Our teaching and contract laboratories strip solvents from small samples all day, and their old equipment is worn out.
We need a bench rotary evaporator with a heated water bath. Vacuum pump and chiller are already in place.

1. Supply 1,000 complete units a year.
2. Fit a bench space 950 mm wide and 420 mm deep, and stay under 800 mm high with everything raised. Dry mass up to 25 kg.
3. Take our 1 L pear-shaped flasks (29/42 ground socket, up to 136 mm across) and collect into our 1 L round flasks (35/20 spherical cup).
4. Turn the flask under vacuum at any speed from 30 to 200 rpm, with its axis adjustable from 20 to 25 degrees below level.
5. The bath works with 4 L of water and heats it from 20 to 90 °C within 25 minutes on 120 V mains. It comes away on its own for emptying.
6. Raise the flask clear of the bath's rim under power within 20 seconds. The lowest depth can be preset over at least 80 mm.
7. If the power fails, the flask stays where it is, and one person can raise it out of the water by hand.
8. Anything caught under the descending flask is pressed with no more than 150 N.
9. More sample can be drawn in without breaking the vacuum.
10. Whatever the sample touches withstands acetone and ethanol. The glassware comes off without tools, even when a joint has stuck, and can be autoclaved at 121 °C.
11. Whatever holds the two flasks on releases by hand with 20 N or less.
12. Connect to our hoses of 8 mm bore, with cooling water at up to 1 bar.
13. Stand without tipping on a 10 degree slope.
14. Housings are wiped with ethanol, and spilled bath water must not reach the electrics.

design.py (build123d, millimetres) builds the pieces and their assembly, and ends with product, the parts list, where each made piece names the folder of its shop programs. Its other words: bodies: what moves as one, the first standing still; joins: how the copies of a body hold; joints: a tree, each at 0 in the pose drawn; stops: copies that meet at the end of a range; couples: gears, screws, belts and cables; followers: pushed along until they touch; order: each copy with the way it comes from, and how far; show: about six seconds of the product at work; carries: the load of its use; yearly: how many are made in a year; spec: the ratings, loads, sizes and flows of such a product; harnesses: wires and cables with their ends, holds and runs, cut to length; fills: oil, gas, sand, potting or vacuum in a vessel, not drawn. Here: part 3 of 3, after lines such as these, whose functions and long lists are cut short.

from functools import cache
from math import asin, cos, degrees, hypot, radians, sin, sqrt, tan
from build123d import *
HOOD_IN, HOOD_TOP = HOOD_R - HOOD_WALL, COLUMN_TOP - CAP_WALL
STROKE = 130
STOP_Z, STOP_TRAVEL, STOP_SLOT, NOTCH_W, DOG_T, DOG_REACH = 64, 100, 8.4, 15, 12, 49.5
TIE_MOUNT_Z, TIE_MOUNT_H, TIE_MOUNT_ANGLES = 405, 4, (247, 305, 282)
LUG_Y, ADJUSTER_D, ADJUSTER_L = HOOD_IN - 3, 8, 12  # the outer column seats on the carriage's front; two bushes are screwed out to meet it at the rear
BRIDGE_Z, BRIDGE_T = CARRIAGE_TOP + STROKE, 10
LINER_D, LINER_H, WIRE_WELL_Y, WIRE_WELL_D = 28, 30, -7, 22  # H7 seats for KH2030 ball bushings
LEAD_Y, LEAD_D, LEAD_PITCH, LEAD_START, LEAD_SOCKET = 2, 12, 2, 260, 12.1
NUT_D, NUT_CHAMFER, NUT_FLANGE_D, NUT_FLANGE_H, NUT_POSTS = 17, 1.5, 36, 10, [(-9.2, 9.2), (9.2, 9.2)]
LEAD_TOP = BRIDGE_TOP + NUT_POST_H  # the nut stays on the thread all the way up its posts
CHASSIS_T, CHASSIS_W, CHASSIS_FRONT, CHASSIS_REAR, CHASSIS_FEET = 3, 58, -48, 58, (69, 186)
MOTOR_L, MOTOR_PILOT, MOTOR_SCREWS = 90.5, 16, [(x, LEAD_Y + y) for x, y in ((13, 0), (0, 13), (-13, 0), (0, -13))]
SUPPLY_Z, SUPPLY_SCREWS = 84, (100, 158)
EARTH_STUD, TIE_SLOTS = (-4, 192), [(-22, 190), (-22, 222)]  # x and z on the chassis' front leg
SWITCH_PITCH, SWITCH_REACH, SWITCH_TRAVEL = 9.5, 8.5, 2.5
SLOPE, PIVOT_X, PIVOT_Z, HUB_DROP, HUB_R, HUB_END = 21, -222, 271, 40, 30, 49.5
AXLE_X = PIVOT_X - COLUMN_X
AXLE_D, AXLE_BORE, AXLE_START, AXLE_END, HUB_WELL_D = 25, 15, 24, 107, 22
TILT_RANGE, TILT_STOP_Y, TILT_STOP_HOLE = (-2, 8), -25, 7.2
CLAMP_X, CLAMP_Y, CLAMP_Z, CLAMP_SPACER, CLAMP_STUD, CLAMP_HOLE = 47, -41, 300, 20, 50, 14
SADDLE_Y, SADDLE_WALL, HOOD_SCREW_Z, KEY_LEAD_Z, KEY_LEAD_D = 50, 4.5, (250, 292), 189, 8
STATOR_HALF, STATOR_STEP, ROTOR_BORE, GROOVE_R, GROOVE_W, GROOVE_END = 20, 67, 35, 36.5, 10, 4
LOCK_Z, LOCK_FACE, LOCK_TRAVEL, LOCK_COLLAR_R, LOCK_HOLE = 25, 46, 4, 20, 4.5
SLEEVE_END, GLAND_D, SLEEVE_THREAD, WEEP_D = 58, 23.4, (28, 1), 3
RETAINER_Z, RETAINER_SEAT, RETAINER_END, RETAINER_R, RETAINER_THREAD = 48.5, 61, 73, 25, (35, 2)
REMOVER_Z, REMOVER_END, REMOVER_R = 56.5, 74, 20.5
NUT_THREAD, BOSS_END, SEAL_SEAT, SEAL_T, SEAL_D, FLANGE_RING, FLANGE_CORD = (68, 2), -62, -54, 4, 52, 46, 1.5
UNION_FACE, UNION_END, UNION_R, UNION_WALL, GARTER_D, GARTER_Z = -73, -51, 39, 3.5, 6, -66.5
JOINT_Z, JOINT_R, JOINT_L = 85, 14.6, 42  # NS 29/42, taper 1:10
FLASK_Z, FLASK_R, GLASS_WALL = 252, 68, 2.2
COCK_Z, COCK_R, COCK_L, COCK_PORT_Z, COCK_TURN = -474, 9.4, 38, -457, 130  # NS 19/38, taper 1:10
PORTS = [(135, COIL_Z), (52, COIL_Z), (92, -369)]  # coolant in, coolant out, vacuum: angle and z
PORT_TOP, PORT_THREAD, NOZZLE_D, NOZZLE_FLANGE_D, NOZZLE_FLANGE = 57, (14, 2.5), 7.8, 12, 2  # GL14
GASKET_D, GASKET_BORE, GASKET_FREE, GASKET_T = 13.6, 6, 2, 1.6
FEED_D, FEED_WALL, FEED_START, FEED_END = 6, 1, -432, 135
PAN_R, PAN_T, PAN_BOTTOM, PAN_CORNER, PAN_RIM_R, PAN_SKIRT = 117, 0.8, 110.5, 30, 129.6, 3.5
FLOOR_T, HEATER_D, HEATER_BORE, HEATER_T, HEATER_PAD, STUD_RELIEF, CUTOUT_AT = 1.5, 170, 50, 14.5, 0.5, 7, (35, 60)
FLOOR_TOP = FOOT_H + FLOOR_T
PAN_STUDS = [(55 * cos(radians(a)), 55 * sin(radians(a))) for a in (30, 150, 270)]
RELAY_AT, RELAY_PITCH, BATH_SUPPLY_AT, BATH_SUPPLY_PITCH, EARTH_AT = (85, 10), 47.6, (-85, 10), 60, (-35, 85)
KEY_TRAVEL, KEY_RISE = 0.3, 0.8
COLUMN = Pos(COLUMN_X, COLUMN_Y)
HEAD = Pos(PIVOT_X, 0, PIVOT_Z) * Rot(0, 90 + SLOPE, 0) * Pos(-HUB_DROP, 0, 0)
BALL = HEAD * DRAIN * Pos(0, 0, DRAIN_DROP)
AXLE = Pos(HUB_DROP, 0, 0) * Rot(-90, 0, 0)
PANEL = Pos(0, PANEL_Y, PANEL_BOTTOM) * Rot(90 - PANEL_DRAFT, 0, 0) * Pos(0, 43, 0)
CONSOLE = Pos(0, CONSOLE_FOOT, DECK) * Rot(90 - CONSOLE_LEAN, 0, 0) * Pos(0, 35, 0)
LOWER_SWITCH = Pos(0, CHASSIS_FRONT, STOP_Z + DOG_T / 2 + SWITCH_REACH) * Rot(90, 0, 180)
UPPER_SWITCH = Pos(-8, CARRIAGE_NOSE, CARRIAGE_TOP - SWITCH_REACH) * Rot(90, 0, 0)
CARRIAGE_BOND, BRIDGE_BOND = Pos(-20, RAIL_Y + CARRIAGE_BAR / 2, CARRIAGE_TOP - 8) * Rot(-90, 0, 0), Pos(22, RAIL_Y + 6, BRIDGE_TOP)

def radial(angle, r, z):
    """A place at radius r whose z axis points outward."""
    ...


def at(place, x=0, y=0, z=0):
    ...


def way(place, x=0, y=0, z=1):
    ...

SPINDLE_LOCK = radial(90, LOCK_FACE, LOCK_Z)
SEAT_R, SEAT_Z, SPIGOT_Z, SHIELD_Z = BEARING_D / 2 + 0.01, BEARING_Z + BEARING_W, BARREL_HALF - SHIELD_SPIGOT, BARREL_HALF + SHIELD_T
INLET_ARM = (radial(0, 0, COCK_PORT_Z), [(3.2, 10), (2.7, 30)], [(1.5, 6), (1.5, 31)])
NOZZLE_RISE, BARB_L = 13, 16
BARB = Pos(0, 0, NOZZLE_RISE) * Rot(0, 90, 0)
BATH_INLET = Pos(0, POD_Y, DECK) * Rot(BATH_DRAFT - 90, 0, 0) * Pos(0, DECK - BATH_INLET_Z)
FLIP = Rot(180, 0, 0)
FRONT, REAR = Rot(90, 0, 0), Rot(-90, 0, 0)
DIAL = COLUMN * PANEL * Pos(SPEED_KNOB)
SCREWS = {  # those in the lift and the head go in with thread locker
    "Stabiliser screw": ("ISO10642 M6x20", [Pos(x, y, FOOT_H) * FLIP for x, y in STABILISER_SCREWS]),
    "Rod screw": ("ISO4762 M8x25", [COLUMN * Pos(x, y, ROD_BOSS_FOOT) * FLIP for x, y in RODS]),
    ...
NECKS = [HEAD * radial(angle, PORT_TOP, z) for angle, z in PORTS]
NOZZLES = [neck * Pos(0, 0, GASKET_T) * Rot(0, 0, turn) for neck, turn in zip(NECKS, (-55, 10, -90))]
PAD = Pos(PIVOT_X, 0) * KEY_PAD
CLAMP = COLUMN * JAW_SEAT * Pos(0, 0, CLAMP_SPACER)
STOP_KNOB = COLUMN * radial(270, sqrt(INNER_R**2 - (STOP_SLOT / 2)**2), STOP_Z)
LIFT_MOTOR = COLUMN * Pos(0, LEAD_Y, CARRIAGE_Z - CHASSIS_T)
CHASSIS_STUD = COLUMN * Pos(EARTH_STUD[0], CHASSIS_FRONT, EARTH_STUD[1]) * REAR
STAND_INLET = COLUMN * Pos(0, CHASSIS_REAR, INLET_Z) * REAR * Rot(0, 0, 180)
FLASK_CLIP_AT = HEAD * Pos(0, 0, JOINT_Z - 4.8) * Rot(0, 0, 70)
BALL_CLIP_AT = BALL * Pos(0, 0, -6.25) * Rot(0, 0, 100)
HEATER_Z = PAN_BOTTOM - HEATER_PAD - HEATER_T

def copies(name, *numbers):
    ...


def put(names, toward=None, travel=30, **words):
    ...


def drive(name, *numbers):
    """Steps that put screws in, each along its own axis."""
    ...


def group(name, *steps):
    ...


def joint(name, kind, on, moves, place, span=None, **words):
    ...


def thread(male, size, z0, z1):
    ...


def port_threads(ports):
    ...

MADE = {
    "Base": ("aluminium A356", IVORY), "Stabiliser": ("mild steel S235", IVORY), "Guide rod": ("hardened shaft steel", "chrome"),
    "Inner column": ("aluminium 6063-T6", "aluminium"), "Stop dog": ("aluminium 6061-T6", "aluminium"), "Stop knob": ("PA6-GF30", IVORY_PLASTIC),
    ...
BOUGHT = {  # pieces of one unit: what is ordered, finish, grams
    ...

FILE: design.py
    ("Thrust bearing",): ("needle thrust bearing with washers 12 x 26 x 4", "steel", (9,)),  # its lower washer turns with the coupling
    ("Cross pin",): ("spring pin ISO 8752 4 x 20", "blackened steel", (1.2,)),
    ("Nut post",): ("shoulder screw ISO 7379 6 x 100, M5", "steel", (26,)),
    ("Clamp spacer",): ("steel spacer 8.2 x 12 x 20", "zinc steel", (9,)),
    ("Adjusting bush",): ("steel threaded bush M8 x M4 x 12 with hexagon socket", "zinc steel", (3,)),
    ("Spindle lock", "Lock button"): ("stainless spring bolt M8 with push button, 4 mm pin held back by its spring", "stainless steel", (9, 5)),
    ("Lip spring",): ("stainless garter spring 1.8 thick, free bore 20, fitted on 21.2", "stainless steel", (0.5,)),
    ("Grommet",): ("rubber grommet 5 x 8 for a 3 mm wall", "black rubber", (0.3,)),
    ("Slide bush",): ("linear ball bushing KH2030, sealed, 20 x 28 x 30", "steel", (33,)),
    ("Coil ring",): ("stainless garter spring 44 x 6", "stainless steel", (7,)),
    ("Weld stud",): ("stainless weld stud M4 x 25", "stainless steel", (2.5,)),
    ("Sensor stud",): ("stainless weld stud M4 x 8", "stainless steel", (1,)),
    ("Lock washer",): ("toothed lock washer DIN 6797 M4", "zinc steel", (0.1,)),
    ("Tie mount",): ("self-adhesive cable tie mount 12 x 12", "white plastic", (0.4,)),
    ("Pillar",): ("stainless hexagon spacer M4 x 90", "stainless steel", (30,)),
}
STANDARD = {"Foot": "FOOT 12x4", "Stop bolt": "ISO4017 M6x25", "Bearing inner ring": "BEARING 6006", "Bearing outer ring": "BEARING 6006",
            "O-ring": "ORING 20x2", "Flange O-ring": "ORING 46x1.5", "Knob O-ring": "ORING 6x1.8", "Clinch stud": "STUD M4x10", "Unit nut": "ISO4032 M4", "Earth nut": "ISO4032 M4", "Board nut": "ISO4032 M3",
            "Rim nut": "ISO4032 M4", "Board spacer": "nylon spacer 3.2 x 6 x 8", **{name: size for name, (size, _) in SCREWS.items()}}
THREADS = {
    "Lead screw": [thread(True, (LEAD_D, LEAD_PITCH), LEAD_TOP, LEAD_START)],
    "Lift nut": [thread(False, (LEAD_D, LEAD_PITCH), NUT_FLANGE_H, 1 - BRIDGE_T)],
    "Sleeve": [thread(True, SLEEVE_THREAD, SLEEVE_END, SEAT_Z + 3)],
    "Retainer": [thread(False, SLEEVE_THREAD, RETAINER_Z, RETAINER_SEAT), thread(True, RETAINER_THREAD, RETAINER_END, REMOVER_Z)],
    "Flask remover": [thread(False, RETAINER_THREAD, REMOVER_Z, REMOVER_END)],
    "Seal shield": [thread(True, NUT_THREAD, BOSS_END, -SHIELD_Z - 4)],
    "Condenser nut": [thread(False, NUT_THREAD, UNION_END, BOSS_END - 3)],
    "Port cap": [thread(False, PORT_THREAD, -10, GASKET_T)],
    "Condenser jacket": port_threads(PORTS[:2]), "Condenser dome": port_threads(PORTS[2:]),
    "Tilt clamp knob": [thread(True, (8, 1.25), -CLAMP_STUD, 0)], "Nut post": [thread(True, (5, 0.8), -9.5, 0)],
    "Adjusting bush": [thread(True, (ADJUSTER_D, 1.25), -ADJUSTER_L, 0), thread(False, (4, 0.7), 0, -ADJUSTER_L)],
    "Spindle lock": [thread(True, (8, 1.25), LOCK_COLLAR_R + 1 - LOCK_FACE, 0)],
    "Weld stud": [thread(True, (4, 0.7), 0, -25)], "Sensor stud": [thread(True, (4, 0.7), 0, -8)],
    "Pillar": [thread(False, (4, 0.7), 0, HEATER_Z - FLOOR_TOP)], "Temperature sensor": [thread(False, (4, 0.7), 0, 10)],
    "Thermal cut-out": [thread(True, (4, 0.7), 0, 6)],
    "Heater": [{**thread(False, (4, 0.7), 0, 0), "from": [*CUTOUT_AT, -HEATER_T], "to": [*CUTOUT_AT, 8 - HEATER_T]}],
    "Lift motor": [{**thread(False, (3, 0.5), 0, 0), "from": [x, y - LEAD_Y, 0], "to": [x, y - LEAD_Y, -6]} for x, y in MOTOR_SCREWS],
    "Drive supply": [{**thread(False, (3, 0.5), 0, 0), "from": [0, CHASSIS_FRONT + CHASSIS_T, z], "to": [0, CHASSIS_FRONT + CHASSIS_T + 6, z]} for z in SUPPLY_SCREWS],
}
PIECES = {name: {"folder": name.lower().replace(" ", "_"), "material": material, "finish": finish} for name, (material, finish) in MADE.items()}
PIECES |= {name: {"bought": unit, "finish": finish, "grams": g} for names, (unit, finish, grams) in BOUGHT.items() for name, g in zip(names, grams)}
PIECES |= {name: {"bought": unit} for name, unit in STANDARD.items()}
for name, threads in THREADS.items():
    PIECES[name]["threads"] = threads
for name, material in {"O-ring": "rubber FKM", "Flange O-ring": "rubber FFKM", "Knob O-ring": "rubber EPDM", "Tie mount": "PA6", "Grommet": "rubber EPDM",
                       "Weld stud": "stainless steel 304", "Sensor stud": "stainless steel 304", "Pillar": "stainless steel 303",
                       "Board spacer": "PA6"}.items():
    PIECES[name]["material"] = material
for name in ("Flask clip", "Receiver clip", "Feed tube"):
    PIECES[name]["flexible"] = True

ABOVE, BELOW, AHEAD, ASTERN = [0, 0, 1], [0, 0, -1], [0, -1, 0], [0, 1, 0]
BATHWARD, COILWARD = way(HEAD), way(HEAD, z=-1)
PAN_STUD_COPIES = copies("Weld stud", 1, 2, 3, 4, 5, 6)
NECK_PARTS = [(f"Port gasket-{n}", f"Hose nozzle-{n}", f"Port cap-{n}", f"Nozzle flange-{n}") for n in (1, 2, 3)]
BODIES = {  # the port caps also unscrew, and the bath keys flex 0.5
    "stand": ["Base-1"],
    "bath": ["Bath shell-1", "Pan-1", *PAN_STUD_COPIES, "Sensor stud-1", "Heater-1", "Thermal cut-out-1", "Temperature sensor-1", *copies("Pillar", 1, 2, 3),
             "Heater pad-1", *copies("Rim nut", 1, 2, 3), "Display pane-1",
             "Bath floor-1", "Relay-1", "Bath supply-1", *copies("Clinch stud", 1, 2, 3, 4, 5), *copies("Unit nut", 1, 2, 3, 4), "Lock washer-1", "Earth nut-1", "Mains inlet-2",
             "Bath overlay-1", "Key mat-1", "Bath board-1", "Bath display-1", *copies("Foot", 6, 7, 8, 9), *copies("Floor screw"), *copies("Pillar screw"),
             *[c for name in ("Board screw", "Board spacer", "Board nut") for c in copies(name, 5, 6, 7, 8)]],
    "carriage": ["Carriage-1", *copies("Slide bush", 1, 2, 3, 4), "Chassis-1", "Lift motor-1", "Thrust bearing-1", "Drive supply-1", "Mains inlet-1", *copies("Limit switch", 1, 2),
                 "Clinch stud-6", *copies("Lock washer", 2, 3, 4, 5), "Earth nut-2", "Earth screw-1", *copies("Adjusting bush", 1, 2), "Clamp spacer-1", "Outer column-1", "Grommet-1", *copies("Tie mount", 1, 2, 3),
                 "Column cap-1", "Speed overlay-1", "Display pane-2", "Knob O-ring-1", "Control board-1", "Speed display-1", "Potentiometer-1", "Handle-1", "Key pad-1",
                 *[c for name in ("Chassis", "Motor", "Supply", "Switch", "Column", "Handle", "Tilt stop", "Cap") for c in copies(name + " screw")],
                 *[c for name in ("Board screw", "Board spacer", "Board nut") for c in copies(name, 1, 2, 3, 4)]],
    "lead screw": ["Lead screw-1", "Screw coupling-1", "Cross pin-1", "Lift motor shaft-1", *copies("Set screw")],
    "stop dog": ["Stop dog-1"], "stop knob": ["Stop knob-1", "Stop bolt-1"],
    "lower plunger": ["Switch plunger-1"], "upper plunger": ["Switch plunger-2"],
    "speed knob": ["Speed knob-1", "Knob screw-1", "Potentiometer shaft-1"], "up key": ["Lift key-1"], "down key": ["Lift key-2"], "clamp knob": ["Tilt clamp knob-1"],
    "head": ["Head housing-1", "Tilt axle-1", "Seal shield-1", "End shield-1", *copies("Shield screw"), "Motor stator-1", *copies("Bearing outer ring", 1, 2), "Vacuum seal-1",
             "Spindle lock-1", "Lip spring-1", "Flange O-ring-1", "Coil ring-1", "Condenser jacket-1", "Condenser coil-1", "Condenser dome-1", *[c for parts in NECK_PARTS for c in parts]],
    "condenser nut": ["Condenser nut-1"], "cock": ["Feed cock-1", "Feed tube-1"],
    "rotor": ["Sleeve-1", "Motor rotor-1", *copies("Bearing inner ring", 1, 2), *copies("Gland bush", 1, 2, 3), *copies("O-ring", 1, 2)],
    "lock button": ["Lock button-1"], "retainer": ["Retainer-1", "Split bush-1", "Vapour tube-1"],
    "remover": ["Flask remover-1"], "flask": ["Flask-1"], "flask clip": ["Flask clip-1"], "receiver": ["Receiver-1"], "receiver clip": ["Receiver clip-1"],
}
FLASK_PULL = FEED_END - JOINT_Z + 5
RAISED = {"lift drive": 360 * STROKE / LEAD_PITCH}


def end(on, by, point, out, **words):
    return {"on": on, "by": by, "at": point, "out": out, **words}


def inside(x, y, z):
    return at(COLUMN, x, y, z)


def tied(n, d):
    """A bundle d across on a tie mount inside the outer column."""
    return {"tie": f"Tie mount-{n}", "at": at(COLUMN * radial(TIE_MOUNT_ANGLES[n - 1], HOOD_IN - TIE_MOUNT_H - d / 2 - 0.1, TIE_MOUNT_Z)), "along": ABOVE}


LEFT, RIGHT = [-1, 0, 0], [1, 0, 0]
HARNESSES = [
    {"name": "Stand mains", "after": "Mains inlet-1",
     "ends": {"inlet": end("Mains inlet-1", "spade 4.8", at(STAND_INLET, -8, 3, -20), AHEAD, row=RIGHT, pitch=7),
              "supply": end("Drive supply-1", "JST VH 3", inside(17, -32, SUPPLY_Z + 90), ABOVE, row=RIGHT),
              "earth": end("Clinch stud-6", "ring M4", at(CHASSIS_STUD, z=CHASSIS_T), ABOVE, row=ASTERN)},
     "holds": {"y": {"at": inside(22, -9, 209), "along": AHEAD}},
     "runs": [{"via": ["inlet", 42, "y", 41, "supply"], "cover": "sleeve"}, ["y", 60, inside(6, -32, 222), "earth"]],
     "wires": [["L", "inlet.1", "supply.1", "AWG20 brown", 0.7], ["N", "inlet.2", "supply.3", "AWG20 blue", 0.7], ["PE", "inlet.3", "earth.1", "AWG18 green-yellow"]]},
    {"name": "Stand earth", "after": "Nut post-1",
     "ends": {"carriage": end("Carriage-1", "ring M4", at(COLUMN * CARRIAGE_BOND), ABOVE, row=ASTERN), "bridge": end("Bridge-1", "ring M4", at(COLUMN * BRIDGE_BOND), ASTERN, row=ABOVE)},
     "runs": [["carriage", 185, inside(-18, 48, 440), inside(2, 54, 465), "bridge"]],
     "wires": [["PE", "carriage.1", "bridge.1", "AWG18 green-yellow flex"]]},
    {"name": "Lift", "after": "@chassis",
     "ends": {"board": {"board": "Control board-1", "ref": "J1"},
              "supply": end("Drive supply-1", "JST VH 2", inside(-19, -28, SUPPLY_Z + 90), ABOVE, row=RIGHT),
              "motor": end("Lift motor-1", "lead", at(LIFT_MOTOR, -8, 8, -MOTOR_L), BELOW),
              "low": end("Limit switch-1", "lead", at(COLUMN * LOWER_SWITCH, 6, -2.5, 3.2), ABOVE),
              "high": end("Limit switch-2", "lead", at(COLUMN * UPPER_SWITCH, -8.5, 5, 6.4), AHEAD)},
     "holds": {**{f"tie{n}": {"tie": "Chassis-1", "at": inside(-CHASSIS_W / 2 - 2.2, CHASSIS_FRONT + CHASSIS_T / 2, z), "along": ABOVE} for n, (_, z) in enumerate(TIE_SLOTS)},
               "y": {"at": inside(-28, -42, 335), "along": ABOVE}, "mount": {**tied(1, 4.2), "after": "Tie mount-1"}},
     "runs": [["low", 125, "tie0", 33, "tie1", 120, "y", 80, "mount", 140, inside(-30, -22, 462), inside(-30, -4, 485), "board"],
              ["supply", 55, "tie1"], ["motor", 120, inside(-24, -2, 128), inside(-36, -30, 150), "tie0"], ["high", 46, "y"]],
     "wires": [["+24V", "board.1", "supply.1", "AWG22 red", 2], ["GND", "board.2", "supply.2", "AWG22 black", 2],
               ["LIFT_A", "board.3", "motor.1", "AWG24 orange", 0.7], ["LIFT_B", "board.4", "motor.2", "AWG24 violet", 0.7],
               ["LOW", "board.5", "low.1", "AWG26 white"], ["GND", "board.6", "low.2", "AWG26 black"],
               ["HIGH", "board.7", "high.1", "AWG26 grey"], ["GND", "board.8", "high.2", "AWG26 black"]]},
    {"name": "Keys", "after": "Key pad-1",
     "ends": {"board": {"board": "Control board-1", "ref": "J3", "fitted_in_place": True}, "pad": end("Key pad-1", "lead", at(PAD), ASTERN)},
     "holds": {"arm": {"by": "tape", "on": "Handle-1", "at": [PIVOT_X, 32, 192.5], "along": ASTERN}, "mount": tied(2, 2)},
     "runs": [["pad", 50, "arm", 300, inside(AXLE_X, -66, KEY_LEAD_Z), inside(35, -52, 194), inside(38, -30, 212), inside(33, WIRE_WELL_Y, 238), inside(32, WIRE_WELL_Y, 305),
               "mount", 145, inside(36, -22, 462), inside(36, -6, 485), "board"]],
     "wires": [[net, f"board.{n + 1}", f"pad.{n + 1}", f"AWG26 {colour}"] for n, (net, colour) in enumerate((("UP", "white"), ("DOWN", "grey"), ("GND", "black")))]},
    {"name": "Head", "after": "@head",
     "ends": {"board": {"board": "Control board-1", "ref": "J2", "fitted_in_place": True}, "motor": end("Motor stator-1", "lead", at(HEAD, 28.5, 0, STATOR_HALF + 5), way(HEAD, 1, 0, 0))},
     "holds": {"hub": {"at": [PIVOT_X, 18, PIVOT_Z], "along": ASTERN}, "mount": tied(3, 3.9)},
     "runs": [["motor", 42, at(HEAD, GROOVE_R + 2, 0, 14), "hub"],
              {"via": ["hub", 250, [PIVOT_X, AXLE_END - 4, PIVOT_Z], inside(AXLE_X - 3, WIRE_WELL_Y, 288), inside(AXLE_X - 3, WIRE_WELL_Y - 3, 315), "mount"],
               "cover": "sleeve"}, ["mount", 138, inside(16, -28, 462), inside(16, -16, 482), "board"]],
     "wires": [[net, f"board.{n + 1}", f"motor.{n + 1}", *wire] for n, (net, *wire) in enumerate((
         ("U", "AWG24 yellow", 1.1), ("V", "AWG24 orange", 1.1), ("W", "AWG24 violet", 1.1), ("+5V", "AWG26 red", 0.03), ("GND", "AWG26 black", 0.03),
         ("HALL_U", "AWG26 white"), ("HALL_V", "AWG26 grey"), ("HALL_W", "AWG26 pink")))]},
    {"name": "Bath mains", "after": "@pan",
     "ends": {"inlet": end("Mains inlet-2", "spade 4.8", at(BATH_INLET, 0, 7, -20), AHEAD, row=RIGHT, pitch=10),
              "heater": end("Heater-1", "spade 4.8", [-5, 60, HEATER_Z - 12], BELOW, row=RIGHT, pitch=10),
              "cutout": end("Thermal cut-out-1", "spade 4.8", [*CUTOUT_AT, HEATER_Z - 11], BELOW, row=RIGHT, pitch=9),
              "relay": end("Relay-1", "ferrule", [RELAY_AT[0], RELAY_AT[1] + 18, 24], ASTERN, row=RIGHT, pitch=16),
              "supply": end("Bath supply-1", "JST VH 3", [BATH_SUPPLY_AT[0], BATH_SUPPLY_AT[1] + 24, 23], ASTERN, row=RIGHT),
              "earth": end("Clinch stud-5", "ring M4", [*EARTH_AT, FLOOR_TOP], RIGHT, row=ABOVE)},
     "holds": {"y1": {"tie": "Pillar-1", "at": [PAN_STUDS[0][0] - 7, PAN_STUDS[0][1] + 4, 40], "along": BELOW}, "y2": {"at": [-16, 42, 18], "along": ASTERN}},
     "runs": [["inlet", 105, "y1", 160, [34, 0, 16], [6, -28, 16], [-20, 0, 16], "y2", 122, "relay"],  # the loop lets the floor stand 150 off while it is wired
              ["heater", 75, "y1"], ["cutout", 48, "y1"], ["supply", 82, "y2"], ["earth", 54, "y2"]],
     "wires": [["L", "inlet.3", "relay.1", "AWG16 brown silicone", 8.4], ["L", "inlet.3", "supply.1", "AWG20 brown silicone", 0.1],
               ["SWITCHED", "relay.2", "cutout.2", "AWG16 black silicone", 8.4], ["PROTECTED", "cutout.1", "heater.3", "AWG16 black silicone", 8.4],
               ["N", "inlet.2", "heater.2", "AWG16 blue silicone", 8.4], ["N", "inlet.2", "supply.3", "AWG20 blue silicone", 0.1],
               ["PE", "inlet.1", "earth.1", "AWG16 green-yellow silicone"], ["PE", "earth.1", "heater.1", "AWG16 green-yellow silicone"]]},
    {"name": "Bath control", "after": "@pan",
     "ends": {"board": {"board": "Bath board-1", "ref": "J1"},
              "supply": end("Bath supply-1", "JST XH 2", [BATH_SUPPLY_AT[0], BATH_SUPPLY_AT[1] - 24, 23], AHEAD, row=RIGHT),
              "relay": end("Relay-1", "ferrule", [RELAY_AT[0], RELAY_AT[1] - 18, 24], AHEAD, row=RIGHT, pitch=16)},
     "holds": {"y": {"at": [-15, -95, 35], "along": ASTERN}},
     "runs": [["board", 45, "y", 200, [-40, -62, 24], [-70, -105, 18], [-98, -70, 18], "supply"], ["y", 215, [25, -72, 22], [65, -105, 18], [98, -70, 18], "relay"]],
     "wires": [["+5V", "board.1", "supply.1", "AWG24 red", 0.2], ["GND", "board.2", "supply.2", "AWG24 black", 0.2],
               ["+5V", "board.3", "relay.1", "AWG24 red", 0.02], ["RELAY", "board.4", "relay.2", "AWG24 white"]]},
    {"name": "Bath sensor", "after": "@pan",
     "ends": {"board": {"board": "Bath board-1", "ref": "J2"}, "sensor": end("Temperature sensor-1", "lead", [0, 0, PAN_BOTTOM - 14], BELOW)},
     "holds": {"tie": {"tie": "Pillar-3", "at": [0, PAN_STUDS[2][1] + 5.2, 55], "along": BELOW}},
     "runs": [["sensor", 75, "tie", 120, [14, -62, 30], "board"]],
     "wires": [["NTC", "board.1", "sensor.1", "AWG26 white PTFE"], ["GND", "board.2", "sensor.2", "AWG26 black PTFE"]]},
]


def act(name, moved, span, grip, point, by, curve, hold=None):
    return {"act": name, "joint": moved, "from": span[0], "to": span[1], "grip": grip, "at": point, "hold": hold or "Base-1", "by": by, "curve": curve, "source": "worked"}


CLIP_CURVE = [[0, 1], [5, 10], [10, 2], [16, 0.1], [35, 0.1]]
BALL_CLIP_CURVE = [[0, 1], [0.2, 25], [5, 15], [10, 3], [16, 0.1], [35, 0.1]]

ACTS = [
    act("tighten condenser nut", "condenser nut", (1980, 0), "Condenser nut-1", at(HEAD, 0, 1.5 - UNION_R, BOSS_END), [["Condenser nut-1", "Coil ring-1"]], [[1980, 30], [60, 40], [0, 3500]], "Condenser jacket-1"),
    act("tighten retainer", "retainer", (720, 0), "Retainer-1", at(HEAD, 0, -RETAINER_R, RETAINER_Z + 4), [["Vapour tube-1", "Gland bush-3"], ["Vapour tube-1", "O-ring-1"], ["Vapour tube-1", "O-ring-2"]],
        [[720, 150], [120, 200], [0, 1500]], "Head housing-1"),
    act("key press", "up key", (0, KEY_TRAVEL), "Lift key-1", at(PAD, 0, 6, 1.6), ["metal dome"], [[0, 0], [0.15, 3], [0.25, 1.8], [KEY_TRAVEL, 3]]),
    act("loosen tilt clamp", "tilt clamp", (0, 180), "Tilt clamp knob-1", at(CLAMP, -25, 0, 17), [["Tilt clamp knob-1", "Clamp spacer-1"]], [[0, 4000], [30, 20], [180, 20]], "Head housing-1"),
    act("loosen depth stop", "stop knob", (0, 180), "Stop knob-1", at(STOP_KNOB, 0, 14, 11), [["Stop knob-1", "Inner column-1"]], [[0, 500], [30, 10], [180, 10]]),
    act("set speed", "speed", (0, 270), "Speed knob-1", at(DIAL, 11, 0, 9), [["Potentiometer shaft-1", "Knob O-ring-1"], "grease"], [[0, 30], [270, 30]]),
    act("open feed cock", "cock.turn", (0, COCK_TURN), "Feed cock-1", at(HEAD * radial(COCK_TURN, 10, COCK_Z - 16)), [["Feed cock-1", "Condenser dome-1"]], [[0, 100], [10, 60], [COCK_TURN, 60]], "Condenser dome-1"),
    act("pull flask clip", "flask clip", (0, 35), "Flask clip-1", at(FLASK_CLIP_AT, -29, 0, 5), [["Flask clip-1", "Flask-1"], ["Flask clip-1", "Vapour tube-1"]], CLIP_CURVE, "Flask-1"),
    act("free flask with remover", "remover", (0, 1800), "Flask remover-1", at(HEAD, 0, -REMOVER_R, 66), ["stuck taper"], [[0, 15], [1620, 15], [1680, 300], [1720, 20], [1800, 15]], "Flask-1"),
    act("ground joint", "flask", (0, FLASK_PULL), "Flask-1", at(HEAD, 0, -16.3, 115), [["Flask-1", "Vapour tube-1"], "grease"], [[0, 15], [1, 2], [FLASK_PULL, 2]], "Head housing-1"),
    act("pull receiver clip", "receiver clip", (0, 35), "Receiver clip-1", at(BALL_CLIP_AT, -29, 0, 11), [["Receiver clip-1", "Receiver-1"], ["Receiver clip-1", "Condenser jacket-1"]], BALL_CLIP_CURVE, "Receiver-1"),
    act("take receiver off", "receiver", (0, 25), "Receiver-1", at(BALL, 0, -12, 27), ["grease"], [[0, 2], [1, -2.8], [25, -2.8]], "Condenser jacket-1"),
]
BARB_MOUTHS = [at(nozzle * BARB, z=BARB_L - 1) for nozzle in NOZZLES]


def board_steps(place, numbers, board):
    return [*drive("Board screw", *numbers), put(copies("Board spacer", *numbers), way(place, z=-1), 16), put(board, way(place, z=-1), 26),
            put(copies("Board nut", *numbers), way(place, z=-1), 8)]


product = {
    "name": "Rotary evaporator with 4 L water bath",
    "yearly": 1000,
    "pieces": PIECES,
    "bodies": BODIES,
    "joins": [
        *[[foot, "Base-1", "glue"] for foot in copies("Foot", 1, 2, 3, 4)], ["Foot-5", "Stabiliser-1", "glue"], *[[foot, "Bath floor-1", "glue"] for foot in copies("Foot", 6, 7, 8, 9)],
        ["Stop knob-1", "Stop bolt-1", "overmould"], *[[bush, "Carriage-1", "press"] for bush in copies("Slide bush", 1, 2, 3, 4)],
        ["Cross pin-1", "Screw coupling-1", "press"], ["Cross pin-1", "Lead screw-1", "press"],
        ["Lift nut-1", "Bridge-1", "rests"],  # held down by the lift's weight, and captive on its posts
        ["Mains inlet-1", "Chassis-1", "snap"], ["Mains inlet-2", "Bath shell-1", "snap"], ["Clinch stud-6", "Chassis-1", "press"],
        *[[mount, "Outer column-1", "glue"] for mount in copies("Tie mount", 1, 2, 3)],
        ["Speed overlay-1", "Column cap-1", "glue"], ["Speed overlay-1", "Display pane-2", "glue"], ["Speed display-1", "Control board-1", "solder"], ["Potentiometer-1", "Control board-1", "solder"],
        ["Key pad-1", "Handle-1", "glue"],
        ["Tilt axle-1", "Head housing-1", "press"], ["Motor stator-1", "Head housing-1", "glue"], ["Motor rotor-1", "Sleeve-1", "glue"],
        *[[race, "Sleeve-1", "press"] for race in copies("Bearing inner ring", 1, 2)],
        ["Condenser coil-1", "Condenser jacket-1", "weld"], ["Condenser dome-1", "Condenser jacket-1", "weld"], ["Condenser dome-1", "Condenser coil-1", "weld"],  # fused in the flame
        ["Feed tube-1", "Feed cock-1", "press"], ["Vapour tube-1", "Split bush-1", "snap"],
        *[[flange, nozzle, "weld"] for _, nozzle, _, flange in NECK_PARTS],  # ultrasonic
        *[[stud, "Pan-1", "weld"] for stud in [*PAN_STUD_COPIES, "Sensor stud-1"]],  # capacitor-discharge stud welds
        *[[stud, "Bath floor-1", "press"] for stud in copies("Clinch stud", 1, 2, 3, 4, 5)],
        ["Bath overlay-1", "Bath shell-1", "glue"], ["Bath overlay-1", "Display pane-1", "glue"], ["Bath display-1", "Bath board-1", "solder"],
    ],
    "joints": [
        joint("lift", "slide", "stand", "carriage", COLUMN * Pos(0, LEAD_Y, PIVOT_Z), (0, STROKE), holds_by=["Lead screw-1", "Lift nut-1"]),
        joint("lift drive", "hinge", "carriage", "lead screw", LIFT_MOTOR, (0, RAISED["lift drive"])),
        joint("depth stop", "slide", "stand", "stop dog", Pos(STOP_KNOB.position), (0, STOP_TRAVEL), after={**RAISED, "stop knob": 180}, holds_by=["Stop dog-1", "Inner column-1"]),
        joint("stop knob", "screw", "stop dog", "stop knob", STOP_KNOB, (0, 17 * 360), pitch=1, comes_out=True),
        joint("lower limit", "slide", "carriage", "lower plunger", COLUMN * LOWER_SWITCH * Pos(0, SWITCH_REACH, 3.2) * REAR, (0, SWITCH_TRAVEL)),
        joint("upper limit", "slide", "carriage", "upper plunger", COLUMN * UPPER_SWITCH * Pos(0, SWITCH_REACH, 3.2) * REAR, (-SWITCH_TRAVEL, 0)),
        joint("speed", "hinge", "carriage", "speed knob", DIAL * FLIP, (0, 270), holds_by=["Potentiometer shaft-1", "Potentiometer-1"]),
        joint("up key", "slide", "carriage", "up key", PAD * Pos(0, 6) * FLIP, (0, KEY_TRAVEL)),
        joint("down key", "slide", "carriage", "down key", PAD * Pos(0, -6) * FLIP, (0, KEY_TRAVEL)),
        joint("tilt clamp", "screw", "carriage", "clamp knob", CLAMP, (0, 13 * 360), pitch=1.25, comes_out=True),
        joint("tilt", "hinge", "carriage", "head", HEAD * AXLE * Pos(0, 0, 80), TILT_RANGE, after={**RAISED, "tilt clamp": 180}, holds_by=["Carriage-1", "Tilt axle-1"]),
        # the condenser comes away with its nut
        joint("condenser nut", "screw", "head", "condenser nut", HEAD * Pos(0, 0, BOSS_END) * FLIP, (0, 6 * 360), pitch=NUT_THREAD[1], comes_out=True),
        joint("cock", "turn-slide", "head", "cock", HEAD * Pos(0, 0, COCK_PORT_Z) * FLIP, (0, FEED_END - COCK_Z + 5), comes_out=True, holds_by=["Feed cock-1", "Condenser dome-1"]),
        joint("spin", "hinge", "head", "rotor", HEAD),
        joint("spindle lock", "slide", "head", "lock button", HEAD * SPINDLE_LOCK * FLIP, (0, LOCK_TRAVEL)),
        # the vapour tube is captive in its retainer and comes out with it; it need not turn with it
        joint("retainer", "screw", "rotor", "retainer", HEAD * Pos(0, 0, RETAINER_Z), (0, 18 * 360), pitch=SLEEVE_THREAD[1], comes_out=True, after={**RAISED, "spindle lock": LOCK_TRAVEL}),
        # both clips spring over the glass and take 10 to 25 N to pull off
        joint("flask clip", "slide", "retainer", "flask clip", FLASK_CLIP_AT * Rot(0, -90, 0), (0, 35), loose=True, holds_by=["Flask clip-1", "Flask-1"]),
        joint("flask", "slide", "retainer", "flask", HEAD * Pos(0, 0, JOINT_Z), (0, FLASK_PULL), loose=True, after={**RAISED, "flask clip": 35}, holds_by=["Flask-1", "Vapour tube-1"]),
        joint("remover", "screw", "retainer", "remover", HEAD * Pos(0, 0, REMOVER_Z), (0, 10 * 360), pitch=RETAINER_THREAD[1], comes_out=True, after={"flask clip": 35}),
        joint("receiver clip", "slide", "head", "receiver clip", BALL_CLIP_AT * Rot(0, -90, 0), (0, 35), loose=True, holds_by=["Receiver clip-1", "Receiver-1"]),
        # the receiver also swivels on its ball and hangs plumb
        joint("receiver", "slide", "head", "receiver", BALL, (0, 25), comes_out=True, after={"receiver clip": 35}, holds_by=["Receiver clip-1", "Receiver-1"]),
        joint("bath", "slide", "stand", "bath", Pos(0, 0, 20) * FRONT, (0, 200), loose=True, after=RAISED),
    ],
    # under power the limit switches end the lift about 2 short of its stops
    "stops": [{"joint": "lift", "at": 0, "between": ["Outer column-1", "Base-1"]}, {"joint": "lift", "at": STROKE, "between": ["Carriage-1", "Bridge-1"]},
              *[{"joint": "tilt", "at": end, "between": ["Tilt axle-1", "Tilt stop screw-1"]} for end in TILT_RANGE],
              *[{"joint": "depth stop", "at": end, "between": ["Stop dog-1", "Inner column-1"]} for end in (0, STOP_TRAVEL)]],
    "couples": [{"follows": "lift", "drive": "lift drive", "ratio": LEAD_PITCH / 360, "between": ["Lift nut-1", "Lead screw-1"]}],
    "followers": [{"joint": "lower limit", "between": ["Switch plunger-1", "Stop dog-1"], "toward": 1},
                  {"joint": "upper limit", "between": ["Switch plunger-2", "Bridge-1"], "toward": 1}],
    "order": [
        put("Base-1"), put("Stabiliser-1", BELOW), *drive("Stabiliser screw"), put(copies("Foot", 1, 2, 3, 4, 5), BELOW),
        put(copies("Guide rod", 1, 2), ABOVE, 40), *drive("Rod screw"),
        group("stop knob", put("Stop bolt-1"), put("Stop knob-1", AHEAD)),  # moulded round the bolt
        group("inner column", put("Inner column-1"), put("Stop dog-1", path=[[0, 10, 0], [0, 0, 160]]), put("@stop knob", AHEAD)),
        put("@inner column", ABOVE, 420), *drive("Inner column screw"),
        group("lead screw", put("Screw coupling-1"), put("Lead screw-1", ABOVE), put("Cross pin-1", AHEAD)),
        group("chassis", put("Chassis-1"), put("Clinch stud-6", AHEAD), put("Drive supply-1", ASTERN), *drive("Supply screw"),
              put(["Lift motor-1", "Lift motor shaft-1"], BELOW, 200), *drive("Motor screw"), put("Mains inlet-1", ASTERN), put("Lock washer-2", ASTERN, 10), put("Earth nut-2", ASTERN, 10),
              put(["Limit switch-1", "Switch plunger-1"], AHEAD), *drive("Switch screw", 1, 2),
              put("@lead screw", ABOVE), put("Thrust bearing-1", ABOVE, 300)),
        group("carriage", put("Carriage-1"), put(copies("Slide bush", 1, 2), BELOW, 35), put(copies("Slide bush", 3, 4), ABOVE, 35), put(copies("Adjusting bush", 1, 2), ASTERN),
              put(["Limit switch-2", "Switch plunger-2"], AHEAD), *drive("Switch screw", 3, 4), put("@chassis", BELOW, 320), *drive("Chassis screw")),
        put("@carriage", ABOVE, 400), put("Bridge-1", ABOVE, 120), *drive("Bridge screw"), put("Lift nut-1", ABOVE, 120), put(copies("Nut post", 1, 2), ABOVE),
        *drive("Set screw"),  # once the carriage hangs on the thrust bearing, so that the motor's shaft bears no weight
        put("Lock washer-5", ASTERN), put("Lock washer-6", ABOVE), *drive("Earth screw"),
        put("Outer column-1", ABOVE, 430), put(copies("Lock washer", 3, 4), ASTERN), *drive("Column screw"), put("Grommet-1", AHEAD), put(copies("Tie mount", 1, 2, 3), ABOVE, 170),
        put("Handle-1", AHEAD, 50), *drive("Handle screw"), put(["Key pad-1", "Lift key-1", "Lift key-2"], way(PAD)),
        group("rotor", put("Sleeve-1"), put("Motor rotor-1", COILWARD, 70), put(["Bearing inner ring-2", "Bearing outer ring-2"], BATHWARD, 40)),
        group("head", put("Head housing-1"), put("Tilt axle-1", ASTERN, 40), put("Motor stator-1", BATHWARD, 70),
              put("@rotor", BATHWARD, 100), put("End shield-1", BATHWARD, 40), *drive("Shield screw", 1, 2, 3),
              put(["Bearing inner ring-1", "Bearing outer ring-1"], COILWARD), put("Seal shield-1", COILWARD), *drive("Shield screw", 4, 5, 6),
              put(["Spindle lock-1", "Lock button-1"], ASTERN)),
        put("@head", AHEAD, 70), *drive("Tilt stop screw"), put("Clamp spacer-1", RIGHT), put("Tilt clamp knob-1", RIGHT, 60),
        group("control board", put("Control board-1"), put("Speed display-1", AHEAD), put(["Potentiometer-1", "Potentiometer shaft-1"], AHEAD)),
        group("cap", put("Column cap-1"), *board_steps(PANEL, (1, 2, 3, 4), "@control board"), put("Knob O-ring-1", way(PANEL), 20), put("Display pane-2", way(PANEL)), put("Speed overlay-1", AHEAD), put("Speed knob-1", AHEAD), *drive("Knob screw")),
        put("@cap", ABOVE, 130), *drive("Cap screw"),
        *[put(c, BATHWARD, 70) for c in ("Gland bush-1", "O-ring-1", "Gland bush-2", "O-ring-2", "Gland bush-3")],
        group("tube", put("Retainer-1"), put("Flask remover-1", BATHWARD), put("Split bush-1", COILWARD), put("Vapour tube-1", BATHWARD, 185)),
        group("seal", put("Vacuum seal-1"), put("Lip spring-1", in_place="opened"), put("Flange O-ring-1", COILWARD)),
        put("@tube", BATHWARD, 200), put("@seal", COILWARD, 60),
        group("condenser", put("Condenser jacket-1"), put("Condenser coil-1", COILWARD, 50), put("Condenser dome-1", COILWARD, 180),
              put("Condenser nut-1", BATHWARD), put("Coil ring-1", in_place="opened")),
        put("@condenser", COILWARD, 60),
        *[step for n, (neck, (gasket, nozzle, cap, flange)) in enumerate(zip(NECKS, NECK_PARTS)) for step in (
            put(gasket, way(neck), 10), group(f"nozzle {n + 1}", put(nozzle), put(cap, way(neck, z=-1), 10), put(flange, way(neck, z=-1), 18)), put(f"@nozzle {n + 1}", way(neck), 14))],
        group("cock", put("Feed cock-1"), put("Feed tube-1", BATHWARD)), put("@cock", COILWARD, 660),
        put("Receiver-1", BELOW, 20), put("Receiver clip-1", way(BALL_CLIP_AT, -1, 0, 0), 40),
        group("bath board", put("Bath board-1"), put("Bath display-1", way(CONSOLE))),
        group("pan", put("Pan-1"), put([*PAN_STUD_COPIES, "Sensor stud-1"], BELOW), put("Heater pad-1", BELOW), put("Heater-1", BELOW),
              put(copies("Rim nut", 1, 2, 3), BELOW), put(copies("Pillar", 1, 2, 3), BELOW), put(["Thermal cut-out-1", "Temperature sensor-1"], BELOW)),
        group("floor", put("Bath floor-1"), put(copies("Clinch stud", 1, 2, 3, 4, 5), BELOW), put(["Relay-1", "Bath supply-1", "Lock washer-1"], ABOVE),
              put([*copies("Unit nut", 1, 2, 3, 4), "Earth nut-1"], ABOVE), put(copies("Foot", 6, 7, 8, 9), BELOW)),
        group("bath", put("Bath shell-1"), put("Key mat-1", way(CONSOLE, z=-1), 10), *board_steps(CONSOLE, (5, 6, 7, 8), "@bath board"),
              put("Display pane-1", way(CONSOLE)), put("Bath overlay-1", way(CONSOLE)),
              put("Mains inlet-2", way(BATH_INLET)), put("@pan", ABOVE, 240), put("@floor", BELOW, 50), *drive("Floor screw"), *drive("Pillar screw")),
        put("Flask-1", BATHWARD, FLASK_PULL), put("Flask clip-1", way(FLASK_CLIP_AT, -1, 0, 0), 40),
        put("@bath", BELOW, 240),  # it is slid in from the front under the raised flask, which is then lowered
    ],
    "show": [{"move": RAISED, "seconds": 1.5, "steady": True}, {"move": {"speed": 150, "cock.turn": COCK_TURN}, "seconds": 0.7},
             {"move": {"lift drive": 0, "spin": 540}, "seconds": 1.5, "steady": True}, {"move": {"spin": 1440}, "seconds": 2.5, "steady": True}],
    "fills": [{"in": "Pan-1", "of": "water", "litres": 4}],
    "carries": [{"on": ["Flask-1"], "newtons": 5}, {"on": ["Receiver-1"], "newtons": 10}],
    "harnesses": HARNESSES,
    "spec": {
        "size": [845, 372, 565], "volts": 120, "watts": 1060, "rpm": 250, "range_c": [5, 90], "hot": {"Heater-1": 125},  # from coolant to bath; the bath only heats
        "mates": [["Vapour tube-1", "NS 29/42 cone"], ["Flask-1", "NS 29/42 socket"], ["Feed cock-1", "NS 19/38 cone"], ["Condenser dome-1", "NS 19/38 socket"],
                  ["Condenser jacket-1", "GL14 neck"], ["Port cap-1", "GL14 cap"]],
        "wetted": ["Flask-1", "Vapour tube-1", "Vacuum seal-1", "Flange O-ring-1", "Condenser jacket-1", "Condenser coil-1", "Condenser dome-1", "Receiver-1", "Feed cock-1", "Feed tube-1",
                   "Port gasket-3", "Hose nozzle-3"],
        "meets": ["water", "ethanol", "acetone", "autoclave"],
        "work": [{"drive": "lift drive", "by": "motor", "out": "lift", "travel": STROKE, "newtons": 20, "rated": 500}],
        "flows": [{"of": "water", "bar": 1, "in": BARB_MOUTHS[0], "out": BARB_MOUTHS[1], "bore": 3.5},
                  {"of": "vacuum", "bar": 1, "in": at(HEAD, z=FLASK_Z), "out": BARB_MOUTHS[2], "bore": 3.5},
                  {"of": "ethanol", "bar": 1, "in": at(HEAD * INLET_ARM[0], z=29), "out": at(HEAD, z=FEED_END - 1), "open": {"cock.turn": COCK_TURN}, "shut": {"cock.turn": 0}, "bore": 2.5}],
        "acts": ACTS,
    },
}
